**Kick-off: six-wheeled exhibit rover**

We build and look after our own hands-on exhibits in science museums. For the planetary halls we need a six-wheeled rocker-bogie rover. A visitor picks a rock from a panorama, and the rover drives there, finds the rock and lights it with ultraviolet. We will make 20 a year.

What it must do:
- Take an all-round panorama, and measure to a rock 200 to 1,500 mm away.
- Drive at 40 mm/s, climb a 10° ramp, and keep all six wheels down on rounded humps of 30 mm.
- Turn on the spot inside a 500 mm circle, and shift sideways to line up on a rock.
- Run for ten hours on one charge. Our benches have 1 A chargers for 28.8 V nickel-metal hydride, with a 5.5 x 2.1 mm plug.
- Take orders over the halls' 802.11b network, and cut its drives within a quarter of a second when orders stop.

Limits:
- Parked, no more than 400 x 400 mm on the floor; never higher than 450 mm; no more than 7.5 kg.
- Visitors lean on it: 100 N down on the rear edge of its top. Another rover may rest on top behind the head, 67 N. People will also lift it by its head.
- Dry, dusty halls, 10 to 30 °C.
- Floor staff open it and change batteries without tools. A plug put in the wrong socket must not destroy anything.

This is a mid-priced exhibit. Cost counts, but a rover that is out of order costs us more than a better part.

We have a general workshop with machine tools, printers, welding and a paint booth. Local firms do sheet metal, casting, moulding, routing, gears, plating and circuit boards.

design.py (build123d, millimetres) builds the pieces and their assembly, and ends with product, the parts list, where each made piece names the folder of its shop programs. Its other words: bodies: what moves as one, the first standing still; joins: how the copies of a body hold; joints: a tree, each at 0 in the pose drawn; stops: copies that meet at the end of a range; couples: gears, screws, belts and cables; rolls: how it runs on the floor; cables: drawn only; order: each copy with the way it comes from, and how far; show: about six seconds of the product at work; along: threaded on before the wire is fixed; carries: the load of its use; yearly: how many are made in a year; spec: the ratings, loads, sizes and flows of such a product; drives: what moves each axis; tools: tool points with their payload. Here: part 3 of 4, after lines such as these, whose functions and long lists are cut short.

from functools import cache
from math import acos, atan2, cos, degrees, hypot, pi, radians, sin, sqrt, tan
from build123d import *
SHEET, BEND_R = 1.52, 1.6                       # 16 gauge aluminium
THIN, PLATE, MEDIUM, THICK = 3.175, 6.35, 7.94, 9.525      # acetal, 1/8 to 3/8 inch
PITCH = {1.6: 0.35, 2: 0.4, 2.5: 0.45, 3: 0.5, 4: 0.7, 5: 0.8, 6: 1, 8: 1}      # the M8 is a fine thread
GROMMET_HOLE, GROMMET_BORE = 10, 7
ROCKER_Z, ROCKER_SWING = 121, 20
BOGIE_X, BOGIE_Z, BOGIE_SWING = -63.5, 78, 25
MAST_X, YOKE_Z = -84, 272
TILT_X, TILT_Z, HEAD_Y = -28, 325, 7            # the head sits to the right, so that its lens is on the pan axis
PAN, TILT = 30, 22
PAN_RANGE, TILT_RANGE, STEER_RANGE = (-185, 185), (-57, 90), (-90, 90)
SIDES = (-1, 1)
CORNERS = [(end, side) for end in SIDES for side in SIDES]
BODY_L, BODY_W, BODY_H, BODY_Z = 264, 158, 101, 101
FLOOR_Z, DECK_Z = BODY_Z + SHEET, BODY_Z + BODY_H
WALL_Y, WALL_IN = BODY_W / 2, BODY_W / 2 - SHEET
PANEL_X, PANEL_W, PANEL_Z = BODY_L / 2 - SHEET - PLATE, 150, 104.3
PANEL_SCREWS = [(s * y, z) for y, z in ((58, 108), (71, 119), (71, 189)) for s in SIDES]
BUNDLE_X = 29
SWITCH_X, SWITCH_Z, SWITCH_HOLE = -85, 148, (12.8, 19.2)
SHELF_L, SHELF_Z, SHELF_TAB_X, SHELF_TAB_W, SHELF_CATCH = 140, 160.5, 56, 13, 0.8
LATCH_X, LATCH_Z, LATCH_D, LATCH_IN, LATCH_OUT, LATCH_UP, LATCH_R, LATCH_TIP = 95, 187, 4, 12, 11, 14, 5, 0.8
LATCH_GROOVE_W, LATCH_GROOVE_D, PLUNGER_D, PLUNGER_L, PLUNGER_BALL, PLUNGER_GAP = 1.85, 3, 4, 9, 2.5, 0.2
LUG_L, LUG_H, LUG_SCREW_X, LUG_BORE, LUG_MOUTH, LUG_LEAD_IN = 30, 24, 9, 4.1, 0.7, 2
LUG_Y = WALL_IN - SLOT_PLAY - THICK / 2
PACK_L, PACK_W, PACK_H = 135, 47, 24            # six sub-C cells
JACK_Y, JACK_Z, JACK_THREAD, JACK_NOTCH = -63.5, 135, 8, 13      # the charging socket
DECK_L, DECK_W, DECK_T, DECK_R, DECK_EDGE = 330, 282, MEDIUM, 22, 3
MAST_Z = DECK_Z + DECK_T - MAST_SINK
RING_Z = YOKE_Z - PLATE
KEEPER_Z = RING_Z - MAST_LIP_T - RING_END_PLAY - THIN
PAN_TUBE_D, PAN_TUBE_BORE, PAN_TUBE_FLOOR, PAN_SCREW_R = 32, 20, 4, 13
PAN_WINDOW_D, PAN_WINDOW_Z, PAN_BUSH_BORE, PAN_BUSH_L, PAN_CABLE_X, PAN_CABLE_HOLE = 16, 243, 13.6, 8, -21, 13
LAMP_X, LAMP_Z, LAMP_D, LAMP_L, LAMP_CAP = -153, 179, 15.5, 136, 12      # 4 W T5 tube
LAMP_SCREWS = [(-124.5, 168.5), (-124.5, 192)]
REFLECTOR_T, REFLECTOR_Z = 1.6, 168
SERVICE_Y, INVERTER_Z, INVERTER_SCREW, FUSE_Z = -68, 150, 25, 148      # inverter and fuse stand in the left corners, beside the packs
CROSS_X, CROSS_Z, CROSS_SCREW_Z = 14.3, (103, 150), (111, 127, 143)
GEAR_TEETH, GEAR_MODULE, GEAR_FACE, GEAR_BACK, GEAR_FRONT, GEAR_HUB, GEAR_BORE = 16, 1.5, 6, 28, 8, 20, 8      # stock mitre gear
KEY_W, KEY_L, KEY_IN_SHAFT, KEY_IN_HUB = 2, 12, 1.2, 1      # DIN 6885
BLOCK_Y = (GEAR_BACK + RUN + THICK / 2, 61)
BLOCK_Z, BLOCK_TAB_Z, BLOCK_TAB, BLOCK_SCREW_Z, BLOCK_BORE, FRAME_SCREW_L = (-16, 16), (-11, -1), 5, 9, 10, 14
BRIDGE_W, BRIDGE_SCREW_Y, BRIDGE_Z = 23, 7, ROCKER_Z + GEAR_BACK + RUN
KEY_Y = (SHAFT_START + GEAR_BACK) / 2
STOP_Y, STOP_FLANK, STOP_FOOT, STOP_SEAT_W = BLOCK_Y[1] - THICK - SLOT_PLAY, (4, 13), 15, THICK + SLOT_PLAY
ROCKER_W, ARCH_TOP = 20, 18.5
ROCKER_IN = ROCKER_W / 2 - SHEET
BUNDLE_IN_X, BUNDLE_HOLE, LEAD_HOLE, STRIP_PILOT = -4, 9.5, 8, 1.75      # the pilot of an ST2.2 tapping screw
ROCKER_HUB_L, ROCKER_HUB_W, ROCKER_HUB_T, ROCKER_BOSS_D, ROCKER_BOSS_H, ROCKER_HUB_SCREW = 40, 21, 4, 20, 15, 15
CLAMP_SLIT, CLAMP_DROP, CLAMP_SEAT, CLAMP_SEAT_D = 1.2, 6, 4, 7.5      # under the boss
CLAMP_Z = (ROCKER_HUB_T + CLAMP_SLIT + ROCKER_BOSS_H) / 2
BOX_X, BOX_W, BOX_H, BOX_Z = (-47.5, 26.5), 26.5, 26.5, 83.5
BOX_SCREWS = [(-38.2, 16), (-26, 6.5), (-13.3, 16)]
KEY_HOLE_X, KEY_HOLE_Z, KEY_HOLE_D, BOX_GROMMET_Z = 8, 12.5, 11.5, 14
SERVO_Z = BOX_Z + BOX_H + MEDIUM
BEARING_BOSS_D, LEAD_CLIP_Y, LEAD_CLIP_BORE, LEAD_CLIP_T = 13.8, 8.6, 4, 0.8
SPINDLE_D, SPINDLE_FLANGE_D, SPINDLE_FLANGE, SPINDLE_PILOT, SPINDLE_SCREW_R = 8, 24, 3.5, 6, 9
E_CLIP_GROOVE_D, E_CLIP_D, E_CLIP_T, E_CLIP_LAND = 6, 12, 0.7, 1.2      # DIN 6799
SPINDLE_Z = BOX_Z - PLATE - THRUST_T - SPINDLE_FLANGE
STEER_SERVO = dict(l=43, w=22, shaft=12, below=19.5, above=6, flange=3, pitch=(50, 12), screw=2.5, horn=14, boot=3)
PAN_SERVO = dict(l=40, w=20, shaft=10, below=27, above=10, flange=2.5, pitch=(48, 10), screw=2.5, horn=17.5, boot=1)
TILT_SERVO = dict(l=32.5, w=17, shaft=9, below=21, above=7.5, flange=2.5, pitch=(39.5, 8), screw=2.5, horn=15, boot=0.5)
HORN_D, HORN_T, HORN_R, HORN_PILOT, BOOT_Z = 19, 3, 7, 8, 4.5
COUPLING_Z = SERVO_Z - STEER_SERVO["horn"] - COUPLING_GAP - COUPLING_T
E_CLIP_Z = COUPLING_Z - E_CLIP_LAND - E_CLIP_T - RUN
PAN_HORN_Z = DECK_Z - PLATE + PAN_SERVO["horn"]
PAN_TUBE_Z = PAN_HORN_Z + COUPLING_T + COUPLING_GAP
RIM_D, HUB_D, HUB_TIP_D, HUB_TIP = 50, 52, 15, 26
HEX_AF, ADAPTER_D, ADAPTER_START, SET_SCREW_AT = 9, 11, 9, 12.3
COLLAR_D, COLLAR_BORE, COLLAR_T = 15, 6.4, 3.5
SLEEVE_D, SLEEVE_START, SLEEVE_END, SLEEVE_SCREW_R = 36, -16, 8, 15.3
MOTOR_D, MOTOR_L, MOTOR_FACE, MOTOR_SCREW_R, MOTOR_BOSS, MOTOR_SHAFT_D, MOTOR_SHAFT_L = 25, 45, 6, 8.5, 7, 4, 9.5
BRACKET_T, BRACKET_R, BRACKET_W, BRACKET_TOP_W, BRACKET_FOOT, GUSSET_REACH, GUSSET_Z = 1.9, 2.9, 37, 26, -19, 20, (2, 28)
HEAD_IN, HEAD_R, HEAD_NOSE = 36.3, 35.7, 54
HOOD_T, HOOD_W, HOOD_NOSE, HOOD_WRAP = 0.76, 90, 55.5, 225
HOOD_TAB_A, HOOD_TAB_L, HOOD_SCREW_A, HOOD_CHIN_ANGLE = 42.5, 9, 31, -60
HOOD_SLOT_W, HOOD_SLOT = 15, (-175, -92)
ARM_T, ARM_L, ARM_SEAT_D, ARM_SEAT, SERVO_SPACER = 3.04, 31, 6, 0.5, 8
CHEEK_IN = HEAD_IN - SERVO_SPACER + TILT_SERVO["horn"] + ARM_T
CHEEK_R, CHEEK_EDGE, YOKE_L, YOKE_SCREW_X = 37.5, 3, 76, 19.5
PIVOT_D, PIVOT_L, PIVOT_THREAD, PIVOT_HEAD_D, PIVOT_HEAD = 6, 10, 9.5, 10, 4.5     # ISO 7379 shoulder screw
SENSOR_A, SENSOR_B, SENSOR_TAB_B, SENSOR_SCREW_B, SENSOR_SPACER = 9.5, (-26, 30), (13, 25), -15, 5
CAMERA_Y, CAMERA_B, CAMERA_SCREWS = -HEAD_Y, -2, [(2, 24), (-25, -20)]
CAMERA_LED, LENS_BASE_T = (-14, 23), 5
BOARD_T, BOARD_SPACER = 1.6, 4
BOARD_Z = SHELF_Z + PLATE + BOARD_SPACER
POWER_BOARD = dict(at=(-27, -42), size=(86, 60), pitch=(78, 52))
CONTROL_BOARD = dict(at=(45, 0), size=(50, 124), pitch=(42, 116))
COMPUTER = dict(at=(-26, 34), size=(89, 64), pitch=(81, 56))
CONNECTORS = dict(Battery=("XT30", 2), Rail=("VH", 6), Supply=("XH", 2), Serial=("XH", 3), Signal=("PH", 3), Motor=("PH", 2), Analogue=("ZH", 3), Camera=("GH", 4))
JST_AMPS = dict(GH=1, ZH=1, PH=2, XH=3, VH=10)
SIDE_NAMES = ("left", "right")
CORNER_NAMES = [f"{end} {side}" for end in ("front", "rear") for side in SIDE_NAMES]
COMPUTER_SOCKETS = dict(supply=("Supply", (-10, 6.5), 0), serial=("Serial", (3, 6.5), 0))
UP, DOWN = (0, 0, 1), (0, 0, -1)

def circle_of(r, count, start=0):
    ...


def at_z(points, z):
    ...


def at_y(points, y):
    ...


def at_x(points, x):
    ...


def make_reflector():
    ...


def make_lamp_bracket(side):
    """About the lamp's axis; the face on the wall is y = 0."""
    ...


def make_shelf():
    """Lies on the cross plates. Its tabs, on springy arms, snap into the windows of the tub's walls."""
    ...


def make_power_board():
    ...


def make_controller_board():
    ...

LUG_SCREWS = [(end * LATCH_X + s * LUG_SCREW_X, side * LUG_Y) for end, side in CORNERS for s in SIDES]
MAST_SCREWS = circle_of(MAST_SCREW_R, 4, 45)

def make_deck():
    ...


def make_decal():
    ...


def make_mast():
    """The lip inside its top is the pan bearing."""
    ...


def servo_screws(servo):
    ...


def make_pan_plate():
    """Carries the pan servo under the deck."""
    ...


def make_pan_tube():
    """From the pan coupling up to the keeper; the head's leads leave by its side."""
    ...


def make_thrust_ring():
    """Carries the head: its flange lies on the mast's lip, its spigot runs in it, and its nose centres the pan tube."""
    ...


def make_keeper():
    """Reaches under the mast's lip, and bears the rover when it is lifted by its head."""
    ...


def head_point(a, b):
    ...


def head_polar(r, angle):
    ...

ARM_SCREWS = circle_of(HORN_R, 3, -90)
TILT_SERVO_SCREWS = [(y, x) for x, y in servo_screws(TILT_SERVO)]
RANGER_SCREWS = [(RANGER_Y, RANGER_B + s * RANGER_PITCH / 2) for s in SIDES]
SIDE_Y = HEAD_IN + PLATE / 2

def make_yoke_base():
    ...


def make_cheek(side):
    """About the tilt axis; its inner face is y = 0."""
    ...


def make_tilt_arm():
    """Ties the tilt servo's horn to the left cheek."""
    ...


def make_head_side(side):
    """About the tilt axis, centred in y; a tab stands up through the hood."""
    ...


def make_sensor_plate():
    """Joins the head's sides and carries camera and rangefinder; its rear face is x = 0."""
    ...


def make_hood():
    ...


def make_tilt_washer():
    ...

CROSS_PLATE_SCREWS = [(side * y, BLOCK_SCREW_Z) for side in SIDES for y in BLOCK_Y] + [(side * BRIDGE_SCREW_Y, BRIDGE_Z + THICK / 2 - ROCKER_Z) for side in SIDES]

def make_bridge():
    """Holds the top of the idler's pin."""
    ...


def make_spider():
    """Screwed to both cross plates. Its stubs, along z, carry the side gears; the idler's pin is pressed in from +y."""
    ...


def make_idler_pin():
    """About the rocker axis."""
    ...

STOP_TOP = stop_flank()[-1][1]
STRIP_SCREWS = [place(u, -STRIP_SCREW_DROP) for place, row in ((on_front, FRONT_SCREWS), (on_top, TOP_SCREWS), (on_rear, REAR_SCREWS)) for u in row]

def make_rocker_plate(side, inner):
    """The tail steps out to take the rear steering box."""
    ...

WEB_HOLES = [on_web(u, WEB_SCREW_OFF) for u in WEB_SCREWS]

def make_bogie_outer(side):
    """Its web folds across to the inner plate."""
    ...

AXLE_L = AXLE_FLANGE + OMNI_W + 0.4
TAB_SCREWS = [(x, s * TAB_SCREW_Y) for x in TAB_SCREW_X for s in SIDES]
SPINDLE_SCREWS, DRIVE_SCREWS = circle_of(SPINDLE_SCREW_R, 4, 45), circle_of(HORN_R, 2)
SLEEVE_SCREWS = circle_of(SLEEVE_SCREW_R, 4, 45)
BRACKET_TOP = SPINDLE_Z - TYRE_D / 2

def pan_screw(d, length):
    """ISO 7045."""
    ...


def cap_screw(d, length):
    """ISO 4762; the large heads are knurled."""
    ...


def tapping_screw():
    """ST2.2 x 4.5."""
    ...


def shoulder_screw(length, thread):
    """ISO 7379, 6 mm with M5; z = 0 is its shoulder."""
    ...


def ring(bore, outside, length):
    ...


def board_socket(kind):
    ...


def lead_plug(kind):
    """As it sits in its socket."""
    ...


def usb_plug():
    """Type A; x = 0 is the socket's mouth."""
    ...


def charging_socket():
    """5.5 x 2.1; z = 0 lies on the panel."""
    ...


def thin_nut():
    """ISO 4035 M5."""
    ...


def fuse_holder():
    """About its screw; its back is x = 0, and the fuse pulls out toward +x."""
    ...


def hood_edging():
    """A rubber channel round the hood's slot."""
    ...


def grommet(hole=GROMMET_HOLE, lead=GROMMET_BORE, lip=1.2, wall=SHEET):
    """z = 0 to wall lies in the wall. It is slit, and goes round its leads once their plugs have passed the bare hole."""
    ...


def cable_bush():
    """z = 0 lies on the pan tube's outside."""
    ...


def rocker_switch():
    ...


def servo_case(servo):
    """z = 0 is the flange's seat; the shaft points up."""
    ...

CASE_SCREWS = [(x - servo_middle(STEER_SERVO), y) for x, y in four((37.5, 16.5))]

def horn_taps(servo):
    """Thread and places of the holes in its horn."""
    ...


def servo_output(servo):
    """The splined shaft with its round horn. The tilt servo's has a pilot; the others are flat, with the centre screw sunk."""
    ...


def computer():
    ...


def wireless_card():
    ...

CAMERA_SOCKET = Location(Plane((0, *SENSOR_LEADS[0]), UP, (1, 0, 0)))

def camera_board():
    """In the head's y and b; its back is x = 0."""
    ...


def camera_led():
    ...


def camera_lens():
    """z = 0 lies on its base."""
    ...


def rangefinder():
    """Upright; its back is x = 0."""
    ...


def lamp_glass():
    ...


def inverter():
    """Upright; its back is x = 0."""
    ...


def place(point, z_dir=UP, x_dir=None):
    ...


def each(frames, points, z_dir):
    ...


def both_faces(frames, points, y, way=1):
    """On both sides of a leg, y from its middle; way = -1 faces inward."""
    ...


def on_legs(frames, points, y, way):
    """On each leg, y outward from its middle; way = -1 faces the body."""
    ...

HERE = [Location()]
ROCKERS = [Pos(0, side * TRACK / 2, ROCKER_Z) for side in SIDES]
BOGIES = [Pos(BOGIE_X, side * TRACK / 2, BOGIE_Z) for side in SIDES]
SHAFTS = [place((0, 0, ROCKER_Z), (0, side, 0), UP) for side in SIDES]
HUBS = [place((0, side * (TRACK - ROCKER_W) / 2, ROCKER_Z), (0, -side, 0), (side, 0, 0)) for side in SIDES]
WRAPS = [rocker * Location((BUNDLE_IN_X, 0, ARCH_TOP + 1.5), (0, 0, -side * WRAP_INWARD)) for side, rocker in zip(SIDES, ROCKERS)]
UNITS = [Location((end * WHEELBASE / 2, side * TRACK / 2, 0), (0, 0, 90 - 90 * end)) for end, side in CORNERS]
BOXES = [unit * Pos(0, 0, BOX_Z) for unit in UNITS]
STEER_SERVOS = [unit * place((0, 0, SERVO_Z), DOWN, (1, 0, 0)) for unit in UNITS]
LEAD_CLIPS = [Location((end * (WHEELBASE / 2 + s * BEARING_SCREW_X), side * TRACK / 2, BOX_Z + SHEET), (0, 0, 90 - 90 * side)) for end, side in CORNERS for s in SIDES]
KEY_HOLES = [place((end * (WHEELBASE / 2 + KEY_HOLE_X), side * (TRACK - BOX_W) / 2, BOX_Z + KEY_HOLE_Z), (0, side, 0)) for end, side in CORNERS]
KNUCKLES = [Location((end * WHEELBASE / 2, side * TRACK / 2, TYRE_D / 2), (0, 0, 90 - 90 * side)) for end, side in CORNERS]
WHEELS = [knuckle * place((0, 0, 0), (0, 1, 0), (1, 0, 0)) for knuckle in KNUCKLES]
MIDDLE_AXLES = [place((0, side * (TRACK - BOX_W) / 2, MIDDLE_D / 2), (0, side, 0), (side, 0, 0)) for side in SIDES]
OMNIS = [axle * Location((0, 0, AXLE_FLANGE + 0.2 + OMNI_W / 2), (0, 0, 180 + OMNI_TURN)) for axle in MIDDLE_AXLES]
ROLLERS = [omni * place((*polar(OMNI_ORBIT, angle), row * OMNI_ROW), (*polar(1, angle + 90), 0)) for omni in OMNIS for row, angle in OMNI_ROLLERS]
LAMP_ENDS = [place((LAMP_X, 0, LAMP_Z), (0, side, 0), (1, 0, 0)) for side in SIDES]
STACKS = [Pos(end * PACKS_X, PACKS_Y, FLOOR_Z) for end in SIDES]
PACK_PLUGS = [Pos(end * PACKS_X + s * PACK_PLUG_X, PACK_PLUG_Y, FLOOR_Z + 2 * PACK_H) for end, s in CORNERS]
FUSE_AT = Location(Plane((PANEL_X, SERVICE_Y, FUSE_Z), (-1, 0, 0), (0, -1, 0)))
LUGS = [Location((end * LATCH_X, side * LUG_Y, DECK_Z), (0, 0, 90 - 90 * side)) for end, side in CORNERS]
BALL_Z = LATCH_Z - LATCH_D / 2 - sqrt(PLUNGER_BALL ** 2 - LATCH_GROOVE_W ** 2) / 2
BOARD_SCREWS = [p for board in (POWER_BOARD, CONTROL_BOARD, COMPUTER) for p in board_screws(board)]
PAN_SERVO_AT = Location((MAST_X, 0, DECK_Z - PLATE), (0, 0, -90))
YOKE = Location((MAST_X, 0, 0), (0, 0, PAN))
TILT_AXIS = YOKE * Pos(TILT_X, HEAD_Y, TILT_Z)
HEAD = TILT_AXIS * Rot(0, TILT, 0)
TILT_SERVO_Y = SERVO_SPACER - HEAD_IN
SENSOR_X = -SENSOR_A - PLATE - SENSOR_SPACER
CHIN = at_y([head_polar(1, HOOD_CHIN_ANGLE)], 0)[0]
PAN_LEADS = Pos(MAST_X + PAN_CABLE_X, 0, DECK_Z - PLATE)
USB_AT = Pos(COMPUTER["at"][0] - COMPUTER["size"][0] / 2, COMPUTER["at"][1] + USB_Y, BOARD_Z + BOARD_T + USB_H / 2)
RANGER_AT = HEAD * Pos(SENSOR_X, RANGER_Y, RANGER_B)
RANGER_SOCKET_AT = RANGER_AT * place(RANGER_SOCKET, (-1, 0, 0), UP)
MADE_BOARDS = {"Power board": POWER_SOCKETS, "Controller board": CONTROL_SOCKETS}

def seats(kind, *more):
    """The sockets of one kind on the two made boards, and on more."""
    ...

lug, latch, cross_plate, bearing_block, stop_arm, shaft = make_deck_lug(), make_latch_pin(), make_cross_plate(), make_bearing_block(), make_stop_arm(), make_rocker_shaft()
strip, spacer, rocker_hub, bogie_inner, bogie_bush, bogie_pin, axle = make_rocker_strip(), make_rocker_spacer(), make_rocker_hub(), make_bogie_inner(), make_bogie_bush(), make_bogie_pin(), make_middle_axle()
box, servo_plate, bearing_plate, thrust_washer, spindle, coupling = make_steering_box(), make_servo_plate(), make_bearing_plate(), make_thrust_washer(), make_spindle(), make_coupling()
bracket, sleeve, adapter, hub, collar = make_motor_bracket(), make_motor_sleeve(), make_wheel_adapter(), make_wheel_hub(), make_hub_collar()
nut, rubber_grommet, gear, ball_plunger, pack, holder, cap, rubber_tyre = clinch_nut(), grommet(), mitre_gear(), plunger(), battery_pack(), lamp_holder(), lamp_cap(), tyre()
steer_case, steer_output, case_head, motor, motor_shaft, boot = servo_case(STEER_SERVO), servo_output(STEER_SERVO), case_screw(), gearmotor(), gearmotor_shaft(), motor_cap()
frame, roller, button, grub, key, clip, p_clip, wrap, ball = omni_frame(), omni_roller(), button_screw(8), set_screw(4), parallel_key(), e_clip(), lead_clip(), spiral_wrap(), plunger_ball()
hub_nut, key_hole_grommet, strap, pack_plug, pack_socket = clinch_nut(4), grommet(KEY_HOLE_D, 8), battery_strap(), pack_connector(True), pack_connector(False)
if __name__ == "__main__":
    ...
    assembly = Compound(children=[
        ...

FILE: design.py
        *[place((end * BODY_L / 2, y, z), (end, 0, 0)) * pan_screw(3, 8) for end, count in ((-1, 4), (1, 6)) for y, z in PANEL_SCREWS[:count]],  # Panel screw
        Pos(-BODY_L / 2 - REFLECTOR_T, 0, REFLECTOR_Z) * make_reflector(),  # Reflector-1
        *[at * pan_screw(3, 10) for at in each(HERE, at_x(PANEL_SCREWS[4:], -BODY_L / 2 - REFLECTOR_T), (-1, 0, 0))],  # Reflector screw
        Pos(LAMP_X, -WALL_Y, LAMP_Z) * make_lamp_bracket(-1),  # Lamp bracket left-1
        Pos(LAMP_X, WALL_Y, LAMP_Z) * make_lamp_bracket(1),  # Lamp bracket right-1
        *[at * nut for at in both_faces(HERE, LAMP_SCREWS, WALL_IN, -1)],  # Lamp nut
        *[at * pan_screw(3, 10) for at in both_faces(HERE, LAMP_SCREWS, WALL_Y + PLATE)],  # Lamp bracket screw
        *[at * place((0, 0, WALL_Y), DOWN, (1, 0, 0)) * holder for at in LAMP_ENDS],  # Lamp holder
        LAMP_ENDS[0] * lamp_glass(),  # UV tube-1
        *[at * Pos(0, 0, LAMP_L / 2 - LAMP_CAP) * cap for at in LAMP_ENDS],  # UV tube cap
        Pos(-PANEL_X, SERVICE_Y, INVERTER_Z) * inverter(),  # Lamp inverter-1
        *[place((1.8 - PANEL_X, SERVICE_Y, INVERTER_Z + s * INVERTER_SCREW), (1, 0, 0)) * pan_screw(2, 6) for s in SIDES],  # Inverter screw
        FUSE_AT * fuse_holder(),  # Fuse holder-1
        FUSE_AT * place((3, 0, 0), (1, 0, 0)) * pan_screw(3, 8),  # Fuse holder screw-1
        place((PANEL_X + PLATE, JACK_Y, JACK_Z), (1, 0, 0)) * charging_socket(),  # Charging socket-1
        place((SWITCH_X, -WALL_Y, SWITCH_Z), (0, -1, 0), UP) * rocker_switch(),  # Main switch-1
        *[at * rubber_grommet for at in both_faces(HERE, [(BUNDLE_X, ROCKER_Z)], WALL_IN)],  # Wall grommet
        *[at * ring(5.5, 9.5, 2.5) for at in (*both_faces(HERE, [(BUNDLE_X, ROCKER_Z)], WALL_IN - 1.5, -1), PAN_LEADS * Pos(0, 0, PLATE + 1.5))],  # Cable tie
        *[at * Pos(0, 0, k * PACK_H) * pack for at in STACKS for k in range(2)],  # Battery pack
        *[at * strap for at in STACKS],  # Battery strap
        *[at * pack_plug for at in PACK_PLUGS],  # Pack plug
        *[at * pack_socket for at in PACK_PLUGS],  # Pack socket
        Pos(0, 0, SHELF_Z) * make_shelf(),  # Shelf-1
        Pos(*POWER_BOARD["at"], BOARD_Z) * make_power_board(),  # Power board-1
        Pos(*CONTROL_BOARD["at"], BOARD_Z) * make_controller_board(),  # Controller board-1
        Pos(*COMPUTER["at"], BOARD_Z) * computer(),  # Computer-1
        Pos(*COMPUTER["at"], BOARD_Z) * wireless_card(),  # Wireless card-1
        *[Pos(x, y, SHELF_Z + PLATE) * ring(3.2, 6, BOARD_SPACER) for x, y in BOARD_SCREWS],  # Board spacer
        *[Pos(x, y, BOARD_Z + BOARD_T) * pan_screw(3, 12) for x, y in BOARD_SCREWS],  # Board screw
        *[at * board_socket("Battery") for at in seats("Battery")],  # Battery socket
        *[at * board_socket("Rail") for at in seats("Rail")],  # Rail socket
        *[at * board_socket("Supply") for at in seats("Supply")],  # Supply socket
        *[at * board_socket("Serial") for at in seats("Serial")],  # Serial socket
        *[at * board_socket("Signal") for at in seats("Signal")],  # Signal socket
        *[at * board_socket("Motor") for at in seats("Motor")],  # Motor socket
        *[at * board_socket("Analogue") for at in seats("Analogue")],  # Analogue socket
        *[at * lead_plug("Battery") for at in seats("Battery")],  # Battery plug
        *[at * lead_plug("Rail") for at in seats("Rail")],  # Rail plug
        *[at * lead_plug("Supply") for at in seats("Supply", COMPUTER_SOCKETS)],  # Supply plug
        *[at * lead_plug("Serial") for at in seats("Serial", COMPUTER_SOCKETS)],  # Serial plug
        *[at * lead_plug("Signal") for at in seats("Signal")],  # Signal plug
        *[at * lead_plug("Motor") for at in seats("Motor")],  # Motor plug
        *[at * lead_plug("Analogue") for at in seats("Analogue")],  # Analogue plug
        USB_AT * usb_plug(),  # USB plug-1

        *[Pos(end * CROSS_X, 0, ROCKER_Z) * cross_plate for end in SIDES],  # Cross plate
        *[at * pan_screw(3, 8) for at in both_faces(HERE, [(end * CROSS_X, z) for end in SIDES for z in CROSS_SCREW_Z], WALL_Y)],  # Wall screw
        *[Location((0, side * y, ROCKER_Z), (0, 0, 90 - 90 * side)) * bearing_block for side in SIDES for y in BLOCK_Y],  # Bearing block
        *[place((end * (CROSS_X + PLATE / 2), y, ROCKER_Z + z), (end, 0, 0)) * pan_screw(3, FRAME_SCREW_L) for end in SIDES for y, z in CROSS_PLATE_SCREWS],  # Frame screw
        Pos(0, 0, BRIDGE_Z) * make_bridge(),  # Idler bridge-1
        place((0, 0, ROCKER_Z), (0, -1, 0), (1, 0, 0)) * make_spider(),  # Spider-1
        *[place((end * (CROSS_X + PLATE / 2), 0, ROCKER_Z), (end, 0, 0)) * pan_screw(3, 10) for end in SIDES],  # Spider screw
        Pos(0, 0, ROCKER_Z) * make_idler_pin(),  # Idler pin-1
        *[at * gear for at in (*SHAFTS, Location((0, 0, ROCKER_Z), (0, 0, 180 / GEAR_TEETH)))],  # Mitre gear
        *[at * shaft for at in SHAFTS],  # Rocker shaft
        *[at * Pos(GEAR_BORE / 2 - KEY_IN_SHAFT, 0, KEY_Y) * key for at in SHAFTS],  # Gear key
        *[Pos(0, side * STOP_Y, ROCKER_Z) * stop_arm for side in SIDES],  # Stop arm
        *[Pos(0, side * STOP_Y, ROCKER_Z + STOP_TOP) * cap_screw(4, 20) for side in SIDES],  # Stop arm screw

        ROCKERS[0] * make_rocker_plate(-1, False),  # Rocker outer left-1
        ROCKERS[0] * make_rocker_plate(-1, True),  # Rocker inner left-1
        ROCKERS[1] * make_rocker_plate(1, False),  # Rocker outer right-1
        ROCKERS[1] * make_rocker_plate(1, True),  # Rocker inner right-1
        *[at * strip for at in ROCKERS],  # Rocker strip
        *[at * Pos(BUNDLE_IN_X, 0, ARCH_TOP - SHEET) * grommet(BUNDLE_HOLE, 6.4, 1) for at in ROCKERS],  # Strip grommet
        *[at * wrap for at in WRAPS],  # Spiral wrap
        *[at * tapping_screw() for at in both_faces(ROCKERS, STRIP_SCREWS, ROCKER_W / 2)],  # Strip screw
        *[at * spacer for at in on_legs(ROCKERS, [(0, 0)], 0, 1)],  # Rocker spacer
        *[at * rocker_hub for at in HUBS],  # Rocker hub
        *[at * hub_nut for at in on_legs(ROCKERS, [(s * ROCKER_HUB_SCREW, 0) for s in SIDES], -ROCKER_IN, 1)],  # Rocker nut
        *[at * pan_screw(4, 8) for at in each(HUBS, [(s * ROCKER_HUB_SCREW, 0, ROCKER_HUB_T) for s in SIDES], UP)],  # Rocker hub screw
        *[at * cap_screw(4, 12) for at in each(HUBS, [(CLAMP_SEAT, -CLAMP_DROP, CLAMP_Z)], (1, 0, 0))],  # Clamp screw
        *[at * ring(4.3, 14, 1.5) for at in on_legs(ROCKERS, [(0, 0)], ROCKER_W / 2, 1)],  # Rocker washer
        *[at * pan_screw(4, 8) for at in on_legs(ROCKERS, [(0, 0)], ROCKER_W / 2 + 1.5, 1)],  # Rocker screw
        *[at * bogie_bush for at in on_legs(BOGIES, [(0, 0)], 0, 1)],  # Bogie bush

        BOGIES[0] * make_bogie_outer(-1),  # Bogie outer left-1
        BOGIES[1] * make_bogie_outer(1),  # Bogie outer right-1
        *[at * Pos(0, -side * (BOX_W + SHEET) / 2, 0) * bogie_inner for side, at in zip(SIDES, BOGIES)],  # Bogie inner
        *[at * nut for at in on_legs(BOGIES, WEB_HOLES, SHEET - BOX_W / 2, 1)],  # Web nut
        *[at * pan_screw(3, 5) for at in on_legs(BOGIES, WEB_HOLES, -SHEET - BOX_W / 2, -1)],  # Web screw
        *[at * bogie_pin for at in on_legs(BOGIES, [(0, 0)], 0, 1)],  # Bogie pin
        *[at * button for at in both_faces(BOGIES, [(0, 0)], BOX_W / 2 + SHEET)],  # Bogie screw
        *[at * axle for at in MIDDLE_AXLES],  # Middle axle
        *[at * place((0, 0, -SHEET), DOWN) * button for at in MIDDLE_AXLES],  # Axle foot screw
        *[at * Pos(0, 0, AXLE_L) * ring(6.4, 12, 1.6) for at in MIDDLE_AXLES],  # Axle washer
        *[at * Pos(0, 0, AXLE_L + 1.6) * cap_screw(6, 10) for at in MIDDLE_AXLES],  # Axle screw
        *[at * frame for at in OMNIS],  # Omni wheel
        *[at * roller for at in ROLLERS],  # Omni roller

        *[at * box for at in BOXES],  # Steering box
        *[at * nut for at in both_faces(BOXES, BOX_SCREWS, BOX_W / 2 - SHEET, -1)],  # Box nut
        *[at * pan_screw(3, 5) for at in both_faces(BOXES, BOX_SCREWS, BOX_W / 2 + SHEET)],  # Box screw
        *[at * rubber_grommet for at in each(BOXES, [(BOX_X[0], 0, BOX_GROMMET_Z)], (1, 0, 0))],  # Box grommet
        *[at * key_hole_grommet for at in KEY_HOLES],  # Outlet grommet
        *[at * Pos(0, 0, BOX_H) * servo_plate for at in BOXES],  # Servo plate
        *[at * pan_screw(2.5, 8) for at in each(UNITS, at_z(TAB_SCREWS, SERVO_Z + SHEET), UP)],  # Tab screw
        *[at * Pos(0, 0, -PLATE) * bearing_plate for at in BOXES],  # Bearing plate
        *[at * p_clip for at in LEAD_CLIPS],  # Lead clip
        *[at * Pos(0, 0, 2 * LEAD_CLIP_T) * pan_screw(3, 10) for at in LEAD_CLIPS],  # Bearing plate screw
        *[at * steer_case for at in STEER_SERVOS],  # Steering servo
        *[at * case_head for at in each(STEER_SERVOS, at_z(CASE_SCREWS, 1 - STEER_SERVO["below"]), DOWN)],  # Servo case screw
        *[at * pan_screw(2.5, 10) for at in each(UNITS, at_z(servo_screws(STEER_SERVO), SERVO_Z + STEER_SERVO["flange"]), UP)],  # Servo screw
        *[at * steer_output for at in STEER_SERVOS],  # Steering horn
        *[at * coupling for at in (*(unit * Pos(0, 0, COUPLING_Z) for unit in UNITS), YOKE * Pos(0, 0, PAN_HORN_Z))],  # Coupling

        *[at * cap_screw(3, 5) for at in each(STEER_SERVOS, at_z(DRIVE_SCREWS, STEER_SERVO["horn"]), UP)],  # Drive screw
        *[at * Pos(0, 0, SPINDLE_Z + SPINDLE_FLANGE) * thrust_washer for at in UNITS],  # Thrust washer
        *[at * Pos(0, 0, BRACKET_TOP) * spindle for at in KNUCKLES],  # Spindle
        *[at * Pos(0, 0, E_CLIP_Z) * clip for at in UNITS],  # Spindle clip
        *[at * pan_screw(2.5, 5) for at in each(KNUCKLES, at_z(SPINDLE_SCREWS, BRACKET_TOP - BRACKET_T), DOWN)],  # Spindle screw
        *[at * bracket for at in KNUCKLES],  # Motor bracket
        *[at * sleeve for at in WHEELS],  # Motor sleeve
        *[at * pan_screw(2.5, 8) for at in each(WHEELS, at_z(SLEEVE_SCREWS, SLEEVE_START - BRACKET_T), DOWN)],  # Sleeve screw
        *[at * motor for at in WHEELS],  # Gearmotor
        *[at * boot for at in WHEELS],  # Motor cap
        *[at * pan_screw(3, 6) for at in each(WHEELS, [(s * MOTOR_SCREW_R, 0, SLEEVE_END) for s in SIDES], UP)],  # Motor screw
        *[at * motor_shaft for at in WHEELS],  # Gearmotor shaft
        *[at * adapter for at in WHEELS],  # Wheel adapter
        *[at * grub for at in each(WHEELS, [(0, 5.5, SET_SCREW_AT)], (0, 1, 0))],  # Set screw
        *[at * hub for at in WHEELS],  # Wheel hub
        *[at * rubber_tyre for at in WHEELS],  # Tyre
        *[at * Pos(0, 0, HUB_TIP) * collar for at in WHEELS],  # Hub collar
        *[at * Pos(0, 0, HUB_TIP + COLLAR_T) * cap_screw(6, 10) for at in WHEELS],  # Hub screw

        Pos(0, 0, DECK_Z) * make_deck(),  # Deck-1
        Pos(0, 0, DECK_Z + DECK_T) * make_decal(),  # Solar decal-1
        *[at * lug for at in LUGS],  # Deck lug
        *[at * pan_screw(3, 30) for at in each(HERE, at_z(LUG_SCREWS, DECK_Z - LUG_H), DOWN)],  # Lug screw
        *[Pos(end * LATCH_X, side * LUG_Y, LATCH_Z - LATCH_D / 2 - PLUNGER_GAP) * ball_plunger for end, side in CORNERS],  # Ball plunger
        *[Pos(end * LATCH_X, side * LUG_Y, BALL_Z) * ball for end, side in CORNERS],  # Plunger ball
        *[place((end * LATCH_X, side * WALL_Y, LATCH_Z), (0, side, 0), UP) * latch for end, side in CORNERS],  # Latch pin
        Pos(MAST_X, 0, MAST_Z) * make_mast(),  # Mast-1
        Pos(MAST_X, 0, DECK_Z - PLATE) * make_pan_plate(),  # Pan plate-1
        PAN_LEADS * grommet(PAN_CABLE_HOLE, GROMMET_BORE, wall=PLATE),  # Pan grommet-1
        *[place((MAST_X + x, y, DECK_Z - PLATE), DOWN) * pan_screw(3, 20) for x, y in MAST_SCREWS],  # Mast screw
        PAN_SERVO_AT * servo_case(PAN_SERVO),  # Pan servo-1
        *[at * pan_screw(2.5, 8) for at in each([PAN_SERVO_AT], at_z(servo_screws(PAN_SERVO), -PAN_SERVO["flange"]), DOWN)],  # Pan servo screw
        YOKE * Pos(0, 0, DECK_Z - PLATE) * servo_output(PAN_SERVO),  # Pan horn-1
        *[at * cap_screw(3, 5) for at in each([YOKE], at_z(DRIVE_SCREWS, PAN_HORN_Z), UP)],  # Pan drive screw
        YOKE * Pos(0, 0, PAN_TUBE_Z) * make_pan_tube(),  # Pan tube-1
        YOKE * place((-PAN_TUBE_D / 2, 0, PAN_WINDOW_Z), (-1, 0, 0)) * cable_bush(),  # Cable bush-1
        YOKE * Pos(0, 0, KEEPER_Z) * make_keeper(),  # Keeper-1
        YOKE * Pos(0, 0, RING_Z) * make_thrust_ring(),  # Thrust ring-1
        YOKE * Pos(0, 0, YOKE_Z) * make_yoke_base(),  # Yoke base-1
        *[at * pan_screw(3, 30) for at in each([YOKE], at_z(circle_of(PAN_SCREW_R, 3), YOKE_Z + THICK), UP)],  # Yoke screw
        TILT_AXIS * Pos(0, -CHEEK_IN, 0) * make_cheek(-1),  # Cheek left-1
        TILT_AXIS * Pos(0, CHEEK_IN, 0) * make_cheek(1),  # Cheek right-1
        *[at * pan_screw(3, 16) for at in both_faces([YOKE * Pos(0, HEAD_Y, 0)], [(s * YOKE_SCREW_X, YOKE_Z + THICK / 2) for s in SIDES], CHEEK_IN + THICK)],  # Cheek screw
        TILT_AXIS * Pos(0, ARM_T - CHEEK_IN, 0) * make_tilt_arm(),  # Tilt arm-1
        TILT_AXIS * place((0, ARM_SEAT - CHEEK_IN - THICK, ARM_L), (0, -1, 0)) * pan_screw(3, 12),  # Arm tip screw-1
        *[at * pan_screw(2.5, 6) for at in each([TILT_AXIS], at_y(ARM_SCREWS, -CHEEK_IN), (0, -1, 0))],  # Arm screw
        TILT_AXIS * place((0, TILT_SERVO_Y, 0), (0, -1, 0), DOWN) * servo_output(TILT_SERVO),  # Tilt horn-1

        HEAD * place((0, TILT_SERVO_Y, 0), (0, -1, 0), UP) * servo_case(TILT_SERVO),  # Tilt servo-1
        *[at * ring(2.7, 5, SERVO_SPACER) for at in each([HEAD], at_y(TILT_SERVO_SCREWS, -HEAD_IN), (0, 1, 0))],  # Servo spacer
        *[at * pan_screw(2.5, 16) for at in each([HEAD], at_y(TILT_SERVO_SCREWS, TILT_SERVO_Y + TILT_SERVO["flange"]), (0, 1, 0))],  # Tilt servo screw
        HEAD * Pos(0, -SIDE_Y, 0) * make_head_side(-1),  # Head side left-1
        HEAD * Pos(0, SIDE_Y, 0) * make_head_side(1),  # Head side right-1
        HEAD * Pos(-SENSOR_A, 0, 0) * make_sensor_plate(),  # Sensor plate-1
        *[at * pan_screw(2.5, 12) for at in both_faces([HEAD], [head_point(SENSOR_A + PLATE / 2, SENSOR_SCREW_B)], HEAD_IN + PLATE)],  # Head screw
        *[at * ring(2.7, 5, SENSOR_SPACER) for at in each([HEAD], at_x(CAMERA_SCREWS + RANGER_SCREWS, SENSOR_X), (1, 0, 0))],  # Sensor spacer
        HEAD * Pos(SENSOR_X, 0, 0) * camera_board(),  # Camera board-1
        HEAD * place((SENSOR_X - 1.2 - LENS_BASE_T, CAMERA_Y, CAMERA_B), (-1, 0, 0)) * camera_lens(),  # Camera lens-1
        HEAD * Pos(SENSOR_X - 1.2, *CAMERA_LED) * camera_led(),  # Camera LED-1
        HEAD * Pos(SENSOR_X, 0, 0) * CAMERA_SOCKET * lead_plug("Camera"),  # Camera plug-1
        RANGER_AT * rangefinder(),  # Rangefinder-1
        RANGER_SOCKET_AT * board_socket("Signal"),  # Rangefinder socket-1
        RANGER_SOCKET_AT * lead_plug("Signal"),  # Rangefinder plug-1
        *[at * pan_screw(2.5, 12) for at in each([HEAD], at_x(CAMERA_SCREWS, SENSOR_X - 1.2) + at_x(RANGER_SCREWS, SENSOR_X - 1.5), (-1, 0, 0))],  # Sensor screw
        HEAD * make_hood(),  # Hood-1
        HEAD * hood_edging(),  # Hood edging-1
        *[HEAD * Pos(-HOOD_SCREW_A, side * SIDE_Y, HEAD_R + HOOD_T) * pan_screw(3, 8) for side in SIDES],  # Hood screw
        *[HEAD * place(at_y([head_polar(HEAD_R + HOOD_T, HOOD_CHIN_ANGLE)], side * SIDE_Y)[0], CHIN) * pan_screw(3, 8) for side in SIDES],  # Chin screw
        HEAD * place((0, HEAD_IN + PLATE, 0), (0, 1, 0)) * make_tilt_washer(),  # Tilt washer-1
        HEAD * place((0, HEAD_IN + PLATE, 0), (0, 1, 0)) * shoulder_screw(PIVOT_L, PIVOT_THREAD),  # Tilt pivot screw-1
        HEAD * place((0, HEAD_IN, 0), (0, -1, 0)) * thin_nut(),  # Pivot nut-1
    ])


# ---- The product

ACETAL, ALUMINIUM_SHEET, ALUMINIUM, STAINLESS = "acetal (POM)", "aluminium 5052-H32", "aluminium 6061-T6", "stainless steel 303"
WHITE, RED, BLACK = "#ece8d8 plastic", "#8e1219 anodised aluminium", "black plastic"
X, Y, Z = (1, 0, 0), (0, 1, 0), UP


def made(material, finish, *names):
    return {name: {"folder": name.lower().replace(" ", "_"), "material": material, "finish": finish} for name in names}


def stock(what, *names, **more):
    return {name: {"bought": what, **more} for name in names}


def screws(size, *names):
    return stock(f"ISO7045 {size}", *names, finish="stainless steel")


def female(d, start, end):
    return {"male": False, "d": d, "pitch": PITCH[d], "from": start, "to": end}


def male(d, length):
    return {"male": True, "d": d, "pitch": PITCH[d], "from": [0, 0, 0], "to": [0, 0, -length]}


def servo_unit(what, servo, case, horn, grams, **more):
    d, taps = horn_taps(servo)
    threads = [female(d, (x, y, servo["horn"]), (x, y, servo["horn"] - HORN_T)) for x, y in taps]
    return stock(what, case, material="PA6-GF30", finish=BLACK, grams=grams, **more) | stock(what, horn, material="brass C360", finish="brass", grams=6, threads=threads)


def jst(kind, half, *names):
    series, ways = CONNECTORS[kind]
    return stock(f"JST {series} {half}, {ways}-way, {JST_AMPS[series]} A", *(names or [f"{kind} {half}"]), material="PA6 V0", finish="white plastic")


def of(k, *names):
    """The copies that belong to side or corner k; (name, n) if it has n of them."""
    counted = [name if isinstance(name, tuple) else (name, 1) for name in names]
    return [f"{name}-{k * n + i + 1}" for name, n in counted for i in range(n)]


def point(frame, *p):
    return [round(v, 3) for v in (frame * Pos(*p)).position]


def way(frame, v):
    return [round(c, 5) for c in (frame * Pos(*v)).position - frame.position]


def neg(v):
    return [-c for c in v]


def put(copies, direction=None, travel=30):
    return {"put": [copies] if isinstance(copies, str) else copies, **({"from": list(direction), "travel": travel} if direction else {})}


def guide(copies, *path):
    """Several straight moves, from its place outward."""
    return put(copies) | {"path": [list(move) for move in path]}


def aside(name, steps, direction, travel):
    return [{"group": name, "steps": steps}, put("@" + name, direction, travel)]


def hinge(name, on, moves, at, axis, swing=None, **more):
    return {"name": name, "type": "hinge", "on": on, "moves": moves, "at": list(at), "axis": list(axis), **({"range": list(swing)} if swing else {}), **more}


STEERING_SERVO = "low-profile metal-gear servo 5 V 0.7 N m, 25-tooth spline with round horn"
GEARMOTOR = "DC gear motor 25 mm 332:1, 16 V 0.25 A, 4 mm flatted shaft"
PLUNGER, RANGER = f"ball plunger M{PLUNGER_D} x {PLUNGER_L}, spring 5 to 8 N", "infrared rangefinder 200 to 1500 mm, 5 V 33 mA"
BOARD_KINDS = [kind for kind in CONNECTORS if seats(kind)]
OMNI, CAMERA, LAMP = "omnidirectional roller wheel 60 mm", "USB camera module 640 x 480, 5 V 0.5 W", "ultraviolet fluorescent tube T5 4 W, G5 caps"
pieces = {
    **made(ALUMINIUM_SHEET, RED, "Tub", "Rocker outer left", "Rocker inner left", "Rocker outer right", "Rocker inner right", "Rocker strip", "Bogie outer left", "Bogie outer right",
           "Bogie inner", "Steering box"),
    **made(ALUMINIUM_SHEET, "#b3261c anodised aluminium", "Hood"),
    **made("steel DC01", "zinc steel", "Tilt arm"),
    **made(ACETAL, WHITE, "Front panel", "Rear panel", "Reflector", "Lamp bracket left", "Lamp bracket right", "Shelf", "Cross plate", "Bearing block", "Idler bridge", "Bogie bush",
           "Servo plate", "Bearing plate", "Thrust washer", "Wheel hub", "Deck lug", "Pan plate", "Thrust ring", "Keeper", "Yoke base", "Cheek left", "Cheek right",
           "Head side left", "Head side right", "Sensor plate", "Tilt washer"),
    **made("ABS", WHITE, "Deck"),
    **made("PVC", "#f2f0ea plastic", "Mast"),
    **made("PET", "#7f8bb8 plastic", "Solar decal"),
    **made(ALUMINIUM, "aluminium", "Rocker spacer", "Stop arm", "Pan tube", "Motor sleeve"),
    **made(ALUMINIUM, "#e4e2da anodised aluminium", "Rocker hub"),
    **made("brass C360", "brass", "Coupling"),
    **made(STAINLESS, "stainless steel", "Bogie pin", "Middle axle", "Spindle", "Wheel adapter", "Hub collar"),
    **made("stainless steel 304", "stainless steel", "Latch pin"),
    **made("alloy steel 42CrMo4", "nickel", "Rocker shaft"),      # quenched and tempered as sold
    **made("phosphor bronze", "bronze", "Spider", "Idler pin"),
    **made("structural steel S355", "#6a6450 zinc steel", "Motor bracket"),
    **made("FR4", "green plastic", "Power board", "Controller board"),
    **stock("TAPPING 2.2x4.5", "Strip screw", finish="stainless steel"), **screws("M2x6", "Inverter screw"),
    **screws("M2.5x5", "Spindle screw"), **screws("M2.5x6", "Arm screw"), **screws("M2.5x8", "Tab screw", "Sleeve screw", "Pan servo screw"),
    **screws("M2.5x10", "Servo screw"), **screws("M2.5x12", "Head screw", "Sensor screw"), **screws("M2.5x16", "Tilt servo screw"),
    **screws("M3x5", "Web screw", "Box screw"), **screws("M3x6", "Motor screw"),
    **screws("M3x8", "Panel screw", "Wall screw", "Fuse holder screw", "Hood screw", "Chin screw"), **screws("M3x10", "Reflector screw", "Lamp bracket screw", "Bearing plate screw", "Spider screw"),
    **screws("M3x12", "Board screw", "Arm tip screw"), **screws(f"M3x{FRAME_SCREW_L}", "Frame screw"), **screws("M3x16", "Cheek screw"), **screws("M3x20", "Mast screw"),
    **screws("M3x30", "Yoke screw", "Lug screw"), **screws("M4x8", "Rocker screw", "Rocker hub screw"),
    # Drive, clamp, stop arm, axle, hub, bogie and set screws go in with thread locker.
    **stock("ISO4762 M3x5", "Drive screw", "Pan drive screw"), **stock("ISO4762 M4x12", "Clamp screw"), **stock("ISO4762 M4x20", "Stop arm screw"),
    **stock("ISO4762 M6x10", "Axle screw", "Hub screw", finish="stainless steel"), **stock("ISO7380 M5x8", "Bogie screw", "Axle foot screw", finish="stainless steel"),
    **stock("ISO4026 M3x4", "Set screw"), **stock("ISO7089 M6", "Axle washer"), **stock("CLINCH M4", "Rocker nut"), **stock("CLINCH M3", "Web nut", "Box nut", "Lamp nut"), **stock("ISO4035 M5", "Pivot nut"),
    **stock(f"parallel key DIN 6885 A {KEY_W} x {KEY_W} x {KEY_L}", "Gear key", material="steel C45", finish="steel"), **stock(f"DIN6799 {E_CLIP_GROOVE_D}", "Spindle clip"),
    **stock(PLUNGER, "Ball plunger", material=STAINLESS, finish="stainless steel", threads=[male(PLUNGER_D, PLUNGER_L)]),
    **stock(PLUNGER, "Plunger ball", material="stainless steel 420", finish="stainless steel"),
    **stock("SWITCH rocker", "Main switch", finish=BLACK), **stock("mini blade fuse 7.5 A 58 V in a screw-on holder", "Fuse holder", material="PA6 V0", finish=BLACK, grams=6),
    **stock("JACK 5.5x2.1", "Charging socket"),
    **{name: piece for kind in BOARD_KINDS if kind != "Battery" for half in ("socket", "plug") for name, piece in jst(kind, half).items()},
    **stock("XT30 socket for circuit boards", "Battery socket", material="PA6 V0", finish="#e0b020 plastic"), **stock("XT30 plug", "Battery plug", material="PA6 V0", finish="#e0b020 plastic"),
    **jst("Signal", "plug", "Rangefinder plug"), **jst("Camera", "plug"), **stock("moulded USB plug, type A", "USB plug", material="PVC", finish=BLACK),
    **stock("XT60 plug", "Pack plug", material="PA6 V0", finish="#e0b020 plastic", grams=3), **stock("XT60 socket", "Pack socket", material="PA6 V0", finish="#e0b020 plastic", grams=4),
    **stock("nylon P-clip 4 mm, M3", "Lead clip", material="PA6", finish="white plastic"), **stock("spiral cable wrap 6 mm", "Spiral wrap", material="HDPE", finish=BLACK),
    **stock("cable tie 2.5 x 100", "Cable tie", material="PA6", finish=BLACK), **stock("rubber edging for 0.8 mm sheet", "Hood edging", material="rubber EPDM", finish="black rubber"),
    **stock("wide washer M4 x 14", "Rocker washer", material=STAINLESS, finish="stainless steel"),
    **stock("shoulder screw ISO 7379 6 x 10, M5", "Tilt pivot screw", material=STAINLESS, finish="#77705a steel", threads=[male(5, PIVOT_THREAD)]),
    **stock("nylon spacer 6 x 3.2 x 4", "Board spacer", material="PA6", finish="white plastic"), **stock("nylon spacer 5 x 2.7 x 8", "Servo spacer", material="PA6", finish="white plastic"),
    **stock("nylon spacer 5 x 2.7 x 5", "Sensor spacer", material="PA6", finish=BLACK),
    **stock("grommet 10 x 7", "Wall grommet", "Box grommet", material="rubber EPDM", finish="black rubber"),
    **stock("grommet 9.5 x 6.4", "Strip grommet", material="rubber EPDM", finish="black rubber"), **stock("grommet 11.5 x 8", "Outlet grommet", material="rubber EPDM", finish="black rubber"),
    **stock("grommet 13 x 7 for a 6 mm wall", "Pan grommet", material="rubber EPDM", finish="black rubber"), **stock("nylon cable bush 16 x 8, push-in", "Cable bush", material="PA6", finish=BLACK),
    **stock("hardened mitre gear module 1.5, 16 teeth, 8 mm bore, keyway cut to order under a tooth", "Mitre gear", material="alloy steel 42CrMo4", finish="blackened steel"),
    **servo_unit(STEERING_SERVO, STEER_SERVO, "Steering servo", "Steering horn", 42, threads=[female(1.6, (x, y, 1 - STEER_SERVO["below"]), (x, y, 16 - STEER_SERVO["below"])) for x, y in CASE_SCREWS]),
    **stock("servo case screw M1.6 x 13", "Servo case screw", material=STAINLESS, finish="zinc steel", threads=[male(1.6, 13)]),
    **servo_unit("sail-winch servo 5 V 1.1 N m, 25-tooth spline with round horn", PAN_SERVO, "Pan servo", "Pan horn", 50),
    **servo_unit("mini metal-gear servo 5 V 0.45 N m, 25-tooth spline with round horn", TILT_SERVO, "Tilt servo", "Tilt horn", 30),
    **stock(GEARMOTOR, "Gearmotor", material="steel DC01", finish="#9a8438 zinc steel", grams=98, threads=[female(3, (s * MOTOR_SCREW_R, 0, MOTOR_FACE), (s * MOTOR_SCREW_R, 0, MOTOR_FACE - 5.5)) for s in SIDES]),
    **stock(GEARMOTOR, "Gearmotor shaft", material="steel C45", finish="steel", grams=2), **stock("rubber end cap for a 25 mm can", "Motor cap", material="rubber EPDM", finish="black rubber"),
    **stock("model-car block tyre 68 x 25", "Tyre", material="rubber NR", finish="black rubber", grams=32),
    **stock(OMNI, "Omni wheel", material="PA6", finish="#6f7378 plastic", grams=30), **stock(OMNI, "Omni roller", material="PA6", finish=BLACK, grams=7),
    **stock("NiMH model-car battery pack 7.2 V 5 Ah", "Battery pack", material="PVC", finish="#2b4fa0 plastic", grams=430),
    **stock("hook-and-loop strap 16 x 300", "Battery strap", material="fabric", finish="black fabric", grams=4),
    **stock("single-board computer 400 MHz, 64 MB, 5 V 2.5 W", "Computer", material="FR4", finish="#1f6b3a plastic", grams=68),
    **stock("CompactFlash wireless card 802.11b", "Wireless card", material="ABS", finish="#9a9da2 plastic", grams=15),
    **stock(CAMERA, "Camera board", material="FR4", finish="#17241a plastic", grams=10), **stock(CAMERA, "Camera lens", material="ABS", finish="#2c3763 plastic", grams=7),
    **stock(CAMERA, "Camera LED", material="PC", finish="#9be03a plastic"),
    **stock(RANGER, "Rangefinder", material="ABS", finish=BLACK, grams=5), **stock(RANGER, "Rangefinder socket", material="PA6 V0", finish="white plastic"),
    **stock(LAMP, "UV tube", material="glass", finish="#15121c plastic", grams=15), **stock(LAMP, "UV tube cap", material="aluminium 5052-H32", finish="#c2b07c anodised aluminium", grams=1.5),
    **stock("push-in lamp holder G5", "Lamp holder", material="PC", finish="white plastic", grams=3),
    **stock("fluorescent lamp inverter 5 V 4 W, potted", "Lamp inverter", material="ABS V0", finish=BLACK, grams=24),
}


def steering_unit(k):
    """What stands still in the steering unit at corner k."""
    return of(k, "Steering box", ("Box nut", 6), ("Box screw", 6), "Box grommet", "Outlet grommet", "Servo plate", ("Tab screw", 4), "Bearing plate", ("Lead clip", 2),
              ("Bearing plate screw", 2), "Steering servo", ("Servo case screw", 4), ("Servo screw", 4))


STRAPS = of(0, ("Battery strap", 2))
bodies = {"body": ["Tub-1"], "idler": ["Mitre gear-3"]}
joints = [hinge("differential", "body", "idler", (0, 0, ROCKER_Z), Z)]
joins = [["Shelf-1", "Tub-1", "snap"], ["Main switch-1", "Tub-1", "snap"], ["Solar decal-1", "Deck-1", "glue"], ["Idler pin-1", "Spider-1", "press"],
         ["Wireless card-1", "Computer-1", "press"],      # the card plugs in, and its contacts hold it
         ["Hood edging-1", "Hood-1", "press"],      # this and the grommets are sprung in, and held by their lips
         ["Pan grommet-1", "Pan plate-1", "press"], ["Cable bush-1", "Pan tube-1", "press"],
         *[[strap, pack, "tie"] for k, strap in enumerate(STRAPS) for pack in of(k, ("Battery pack", 2))]]

# Each plug is held in its socket by the grip of its contacts.
joins += [["USB plug-1", "Computer-1", "press"], ["Camera plug-1", "Camera board-1", "press"], ["Rangefinder plug-1", "Rangefinder socket-1", "press"]]
board_sockets, board_plugs = [], []
for kind in BOARD_KINDS:
    owners = [board for board, sockets in (MADE_BOARDS | {"Computer": COMPUTER_SOCKETS}).items() for entry in sockets.values() if entry[0] == kind]
    for n, board in enumerate(owners, 1):
        board_plugs += [f"{kind} plug-{n}"]
        if board in MADE_BOARDS:
            board_sockets += [f"{kind} socket-{n}"]
            joins += [[board_sockets[-1], f"{board}-1", "solder"]]
        joins += [[board_plugs[-1], board_sockets[-1] if board in MADE_BOARDS else "Computer-1", "press"]]
for n in range(1, 5):
    joins += [[f"Pack plug-{n}", f"Pack socket-{n}", "press"], [f"Latch pin-{n}", f"Plunger ball-{n}", "snap"]]
    joins += [[f"Pack {half}-{n}", f"Battery pack-{2 if n <= 2 else 4}", "rests"] for half in ("plug", "socket")]      # between their stiff leads they lie on the upper pack
stops = []
for k, name in enumerate(SIDE_NAMES):
    n, outer, inner = k + 1, f"Rocker outer {name}-1", f"Rocker inner {name}-1"
    bodies[f"{name} rocker"] = [outer, inner, *of(k, "Rocker strip", "Strip grommet", "Spiral wrap", ("Strip screw", 12), "Rocker spacer", "Rocker hub", ("Rocker nut", 2), ("Rocker hub screw", 2), "Clamp screw",
                                                 "Rocker washer", "Rocker screw", "Bogie bush", "Rocker shaft", "Mitre gear", "Gear key", "Stop arm", "Stop arm screw"), *steering_unit(2 + k)]
    bodies[f"{name} bogie"] = [f"Bogie outer {name}-1", *of(k, "Bogie inner", ("Web nut", 2), ("Web screw", 2), "Bogie pin", ("Bogie screw", 2), "Middle axle", "Axle foot screw", "Axle washer",
                                                            "Axle screw"), *steering_unit(k)]
    bodies[f"middle {name} wheel"] = of(k, "Omni wheel")
    joints += [hinge(f"{name} rocker", "body", f"{name} rocker", ROCKERS[k].position, Y, (-ROCKER_SWING, ROCKER_SWING), holds_by="load", lifted=True),
               hinge(f"{name} bogie", f"{name} rocker", f"{name} bogie", BOGIES[k].position, Y, (-BOGIE_SWING, BOGIE_SWING), holds_by="load", lifted=True),
               hinge(f"middle {name} wheel", f"{name} bogie", f"middle {name} wheel", OMNIS[k].position, neg(Y))]
    for i, roller in enumerate(of(k, ("Omni roller", 6))):
        bodies[f"{name} roller {i + 1}"] = [roller]
        joints += [hinge(f"{name} roller {i + 1}", f"middle {name} wheel", f"{name} roller {i + 1}", ROLLERS[6 * k + i].position, way(ROLLERS[6 * k + i], Z))]
    joins += [*[[part, "Tub-1", "press"] for part in of(k, "Wall grommet", ("Lamp nut", 2))], [f"Strip grommet-{n}", f"Rocker strip-{n}", "press"],
              [f"Lamp holder-{n}", f"Lamp bracket {name}-1", "press"], [f"UV tube cap-{n}", f"Lamp holder-{n}", "snap"], [f"UV tube cap-{n}", "UV tube-1", "glue"],
              [f"Rocker hub-{n}", f"Rocker shaft-{n}", "clamp"], [f"Gear key-{n}", f"Rocker shaft-{n}", "press"], [f"Bogie bush-{n}", outer, "press"], [f"Bogie bush-{n}", inner, "press"],
              *[[nut, inner, "press"] for nut in of(k, ("Rocker nut", 2))], *[[nut, f"Bogie outer {name}-1", "press"] for nut in of(k, ("Web nut", 2))]]
    for i, s in enumerate(SIDES):
        stops += [{"joint": f"{name} rocker", "at": s * ROCKER_SWING, "between": [f"Stop arm-{n}", f"Cross plate-{i + 1}"]},
                  {"joint": f"{name} bogie", "at": s * BOGIE_SWING, "between": [f"Steering box-{n}", outer]}]

drives = [{"joint": "pan", "by": ["Pan servo-1", "Pan horn-1"], "rated": 0.8, "peak": 1.1, "speed": 240},
          {"joint": "tilt", "by": ["Tilt horn-1", "Tilt servo-1"], "rated": 0.3, "peak": 0.45, "speed": 300}]
for k, name in enumerate(CORNER_NAMES):
    n, link = k + 1, f"{SIDE_NAMES[k % 2]} {'bogie' if k < 2 else 'rocker'}"
    bodies[f"{name} knuckle"] = of(k, "Motor bracket", "Steering horn", ("Drive screw", 2), "Coupling", "Thrust washer", "Spindle", "Spindle clip", ("Spindle screw", 4), "Motor sleeve",
                                   ("Sleeve screw", 4), "Gearmotor", "Motor cap", ("Motor screw", 2))
    bodies[f"{name} wheel"] = of(k, "Wheel hub", "Gearmotor shaft", "Wheel adapter", "Set screw", "Tyre", "Hub collar", "Hub screw")
    joints += [hinge(f"{name} steering", link, f"{name} knuckle", BOXES[k].position, Z, STEER_RANGE), hinge(f"{name} wheel", f"{name} knuckle", f"{name} wheel", KNUCKLES[k].position, neg(Y))]
    drives += [{"joint": f"{name} steering", "by": of(k, "Steering servo", "Steering horn"), "rated": 0.5, "peak": 0.7, "speed": 300},
               {"joint": f"{name} wheel", "by": of(k, "Gearmotor", "Gearmotor shaft"), "rated": 0.4, "peak": 1.2, "speed": 67.4}]      # 11.2 rpm, 40 mm/s
    joins += [[f"Spindle clip-{n}", f"Spindle-{n}", "snap"], [f"Tyre-{n}", f"Wheel hub-{n}", "press"], [f"Motor cap-{n}", f"Gearmotor-{n}", "press"],
              *[[part, f"Steering box-{n}", "press"] for part in of(k, ("Box nut", 6), "Box grommet", "Outlet grommet")]]

bodies["yoke"] = of(0, "Yoke base", "Pan horn", ("Pan drive screw", 2), "Pan tube", "Cable bush", "Keeper", "Thrust ring", ("Yoke screw", 3), "Cheek left", "Cheek right", ("Cheek screw", 4), "Tilt arm", "Arm tip screw",
                    ("Arm screw", 3), "Tilt horn") + ["Coupling-5"]
bodies["head"] = of(0, "Hood", "Tilt servo", ("Servo spacer", 4), ("Tilt servo screw", 4), "Head side left", "Head side right", "Sensor plate", ("Head screw", 2), ("Sensor spacer", 4),
                    "Camera board", "Camera lens", "Camera LED", "Camera plug", "Rangefinder", "Rangefinder socket", "Rangefinder plug", ("Sensor screw", 4), ("Hood screw", 2), ("Chin screw", 2),
                    "Hood edging", "Tilt washer", "Tilt pivot screw", "Pivot nut")
joints += [hinge("pan", "body", "yoke", (MAST_X, 0, YOKE_Z), Z, [a - PAN for a in PAN_RANGE]), hinge("tilt", "yoke", "head", point(HEAD, 0, 0, 0), way(HEAD, Y), [a - TILT for a in TILT_RANGE])]


# ---- Order of assembly

def corner_steps(k):
    """One steering unit with its wheel."""
    name, out, across, end = CORNER_NAMES[k], way(KNUCKLES[k], Y), way(UNITS[k], Y), way(UNITS[k], X)
    nuts = of(k, ("Box nut", 6))
    drive = [put(of(k, "Motor sleeve")), put(of(k, "Gearmotor", "Gearmotor shaft"), neg(out), 50), put(of(k, ("Motor screw", 2)), out), put(of(k, "Wheel adapter"), out),
             put(of(k, "Set screw"), DOWN, 10)]
    knuckle = [put(of(k, "Motor bracket")), put(of(k, "Spindle"), UP), put(of(k, ("Spindle screw", 4)), DOWN, 10), put(of(k, "Thrust washer"), UP, 40),
               *aside(f"{name} drive", drive, out, 70), put(of(k, ("Sleeve screw", 4)), neg(out), 35), put(of(k, "Motor cap"), neg(out)),
               *aside(f"{name} tyred hub", [put(of(k, "Wheel hub")), put(of(k, "Tyre"), neg(out), 40)], out, 50), put(of(k, "Hub collar"), out), put(of(k, "Hub screw"), out)]
    servo = [put(of(k, "Steering servo", "Steering horn")), put(of(k, ("Servo case screw", 4)), UP), put(of(k, ("Drive screw", 2)), DOWN)]
    return [put(of(k, "Steering box")), *[guide(some, [3 * s * c for c in across], [8 * c for c in end], (0, 0, 45)) for some, s in ((nuts[:3], 1), (nuts[3:], -1))],
            put(of(k, "Box grommet"), neg(end), 10), put(of(k, "Outlet grommet"), neg(out), 10), put(of(k, "Bearing plate"), DOWN),
            guide(of(k, ("Lead clip", 2)), (0, 0, 1), [-3 * c for c in out], (0, 0, 45)), put(of(k, ("Bearing plate screw", 2)), UP, 45), *aside(f"{name} knuckle unit", knuckle, DOWN, 45),
            guide(of(k, "Spindle clip"), [-11 * c for c in end], (0, 0, 30)), put(of(k, "Coupling"), UP), put(of(k, "Servo plate"), across, 35), put(of(k, ("Tab screw", 4)), UP),
            *aside(f"{name} servo unit", servo, UP, 50), put(of(k, ("Servo screw", 4)), UP)]


def leg_steps(k):
    """One side's rocker and bogie."""
    name, out = SIDE_NAMES[k], (0, SIDES[k], 0)
    by_face = lambda copies, flip=False: zip((copies[:len(copies) // 2], copies[len(copies) // 2:]), (Y, neg(Y)) if flip else (neg(Y), Y))
    outer_bogie = [put(f"Bogie outer {name}-1"), put(of(k, ("Web nut", 2)), out, 10)]
    inner_bogie = [put(of(k, "Bogie inner")), put(of(k, "Middle axle"), out), put(of(k, "Axle foot screw"), neg(out))]
    return [put(f"Rocker inner {name}-1"), put(of(k, ("Rocker nut", 2)), out, 10), put(of(k, "Rocker spacer", "Bogie bush", "Rocker strip"), out),
            put(of(k, "Rocker hub"), neg(out)), put(of(k, ("Rocker hub screw", 2)), neg(out)), put(of(k, "Strip grommet"), UP, 10),
            *aside(f"rear {name} unit", corner_steps(2 + k), X, 60), put(f"Rocker outer {name}-1", out),
            *[put(copies, direction, 10) for copies, direction in (*by_face(of(k, ("Strip screw", 12))), *by_face(of(2 + k, ("Box screw", 6))))],
            put(of(k, "Bogie pin"), out), *aside(f"{name} inner bogie", inner_bogie, neg(out), 60), *aside(f"{name} outer bogie", outer_bogie, out, 50), put(of(k, ("Web screw", 2)), neg(out)),
            *aside(f"front {name} unit", corner_steps(k), neg(X), 60),
            *[put(copies, direction, 10) for copies, direction in (*by_face(of(k, ("Bogie screw", 2))), *by_face(of(k, ("Box screw", 6)), True))],
            put(of(k, "Omni wheel", ("Omni roller", 6)), out, 60), put(of(k, "Axle washer"), out), put(of(k, "Axle screw"), out)]


right, ahead = way(HEAD, Y), way(HEAD, neg(X))
frame_screws = of(0, ("Frame screw", 12))
gear_steps = [put("Spider-1"), put("Idler pin-1", UP, 45), put("Mitre gear-1", neg(Y)), put("Mitre gear-2", Y), put("Mitre gear-3", UP, 45), put("Idler bridge-1", UP)]
frame_steps = [put("Cross plate-1"), *aside("gear set", gear_steps, X, 40), put(of(0, ("Bearing block", 4)), X), put([*frame_screws[:6], "Spider screw-1"], neg(X)),
               put("Cross plate-2", X), put([*frame_screws[6:], "Spider screw-2"], X)]
wall_screws = of(0, ("Wall screw", 12))
shelf_steps = [put("Shelf-1"), put(of(0, ("Board spacer", 12)), UP), put(["Power board-1", "Controller board-1", "Computer-1"], UP), put(board_sockets, UP), put(of(0, ("Board screw", 12)), UP),
               put("Wireless card-1", Y, 45)]
sensor_steps = [put("Sensor plate-1"), put(of(0, ("Sensor spacer", 4)), ahead),
                *aside("camera", [put(["Camera board-1", "Camera lens-1", "Camera LED-1"]), put("Camera plug-1", neg(ahead), 10)], ahead, 30),
                put(["Rangefinder-1", "Rangefinder socket-1"], ahead), put(of(0, ("Sensor screw", 4)), ahead), put("Rangefinder plug-1", ahead)]
head_steps = [put("Head side left-1"), put(of(0, ("Servo spacer", 4)), right), put(["Tilt servo-1", "Tilt horn-1"], right), put(of(0, ("Tilt servo screw", 4)), right, 40),
              put("Tilt arm-1", neg(right)), put(of(0, ("Arm screw", 3)), neg(right)), *aside("sensors", sensor_steps, right, 90), put("Head side right-1", right),
              put("Head screw-1", neg(right)), put("Head screw-2", right), put("Tilt washer-1", right), put("Cheek right-1", right), put("Tilt pivot screw-1", right),
              put("Pivot nut-1", neg(right), 10), put("Hood-1", neg(right), 110) | {"turn": {"at": point(HEAD, 0, 0, 0), "axis": right, "angle": 5}},
              put(of(0, ("Hood screw", 2)), way(HEAD, Z)), put(of(0, ("Chin screw", 2)), way(HEAD, CHIN)), put("Hood edging-1", way(HEAD, at_y([head_polar(1, sum(HOOD_SLOT) / 2)], 0)[0]), 15)]
mast_steps = [put("Mast-1"), put("Thrust ring-1", UP), put("Keeper-1", DOWN, 70), *aside("bushed tube", [put("Pan tube-1"), put("Cable bush-1", way(YOKE, neg(X)), 12)], DOWN, 70),
              put("Yoke base-1", UP), put(of(0, ("Yoke screw", 3)), UP, 40)]
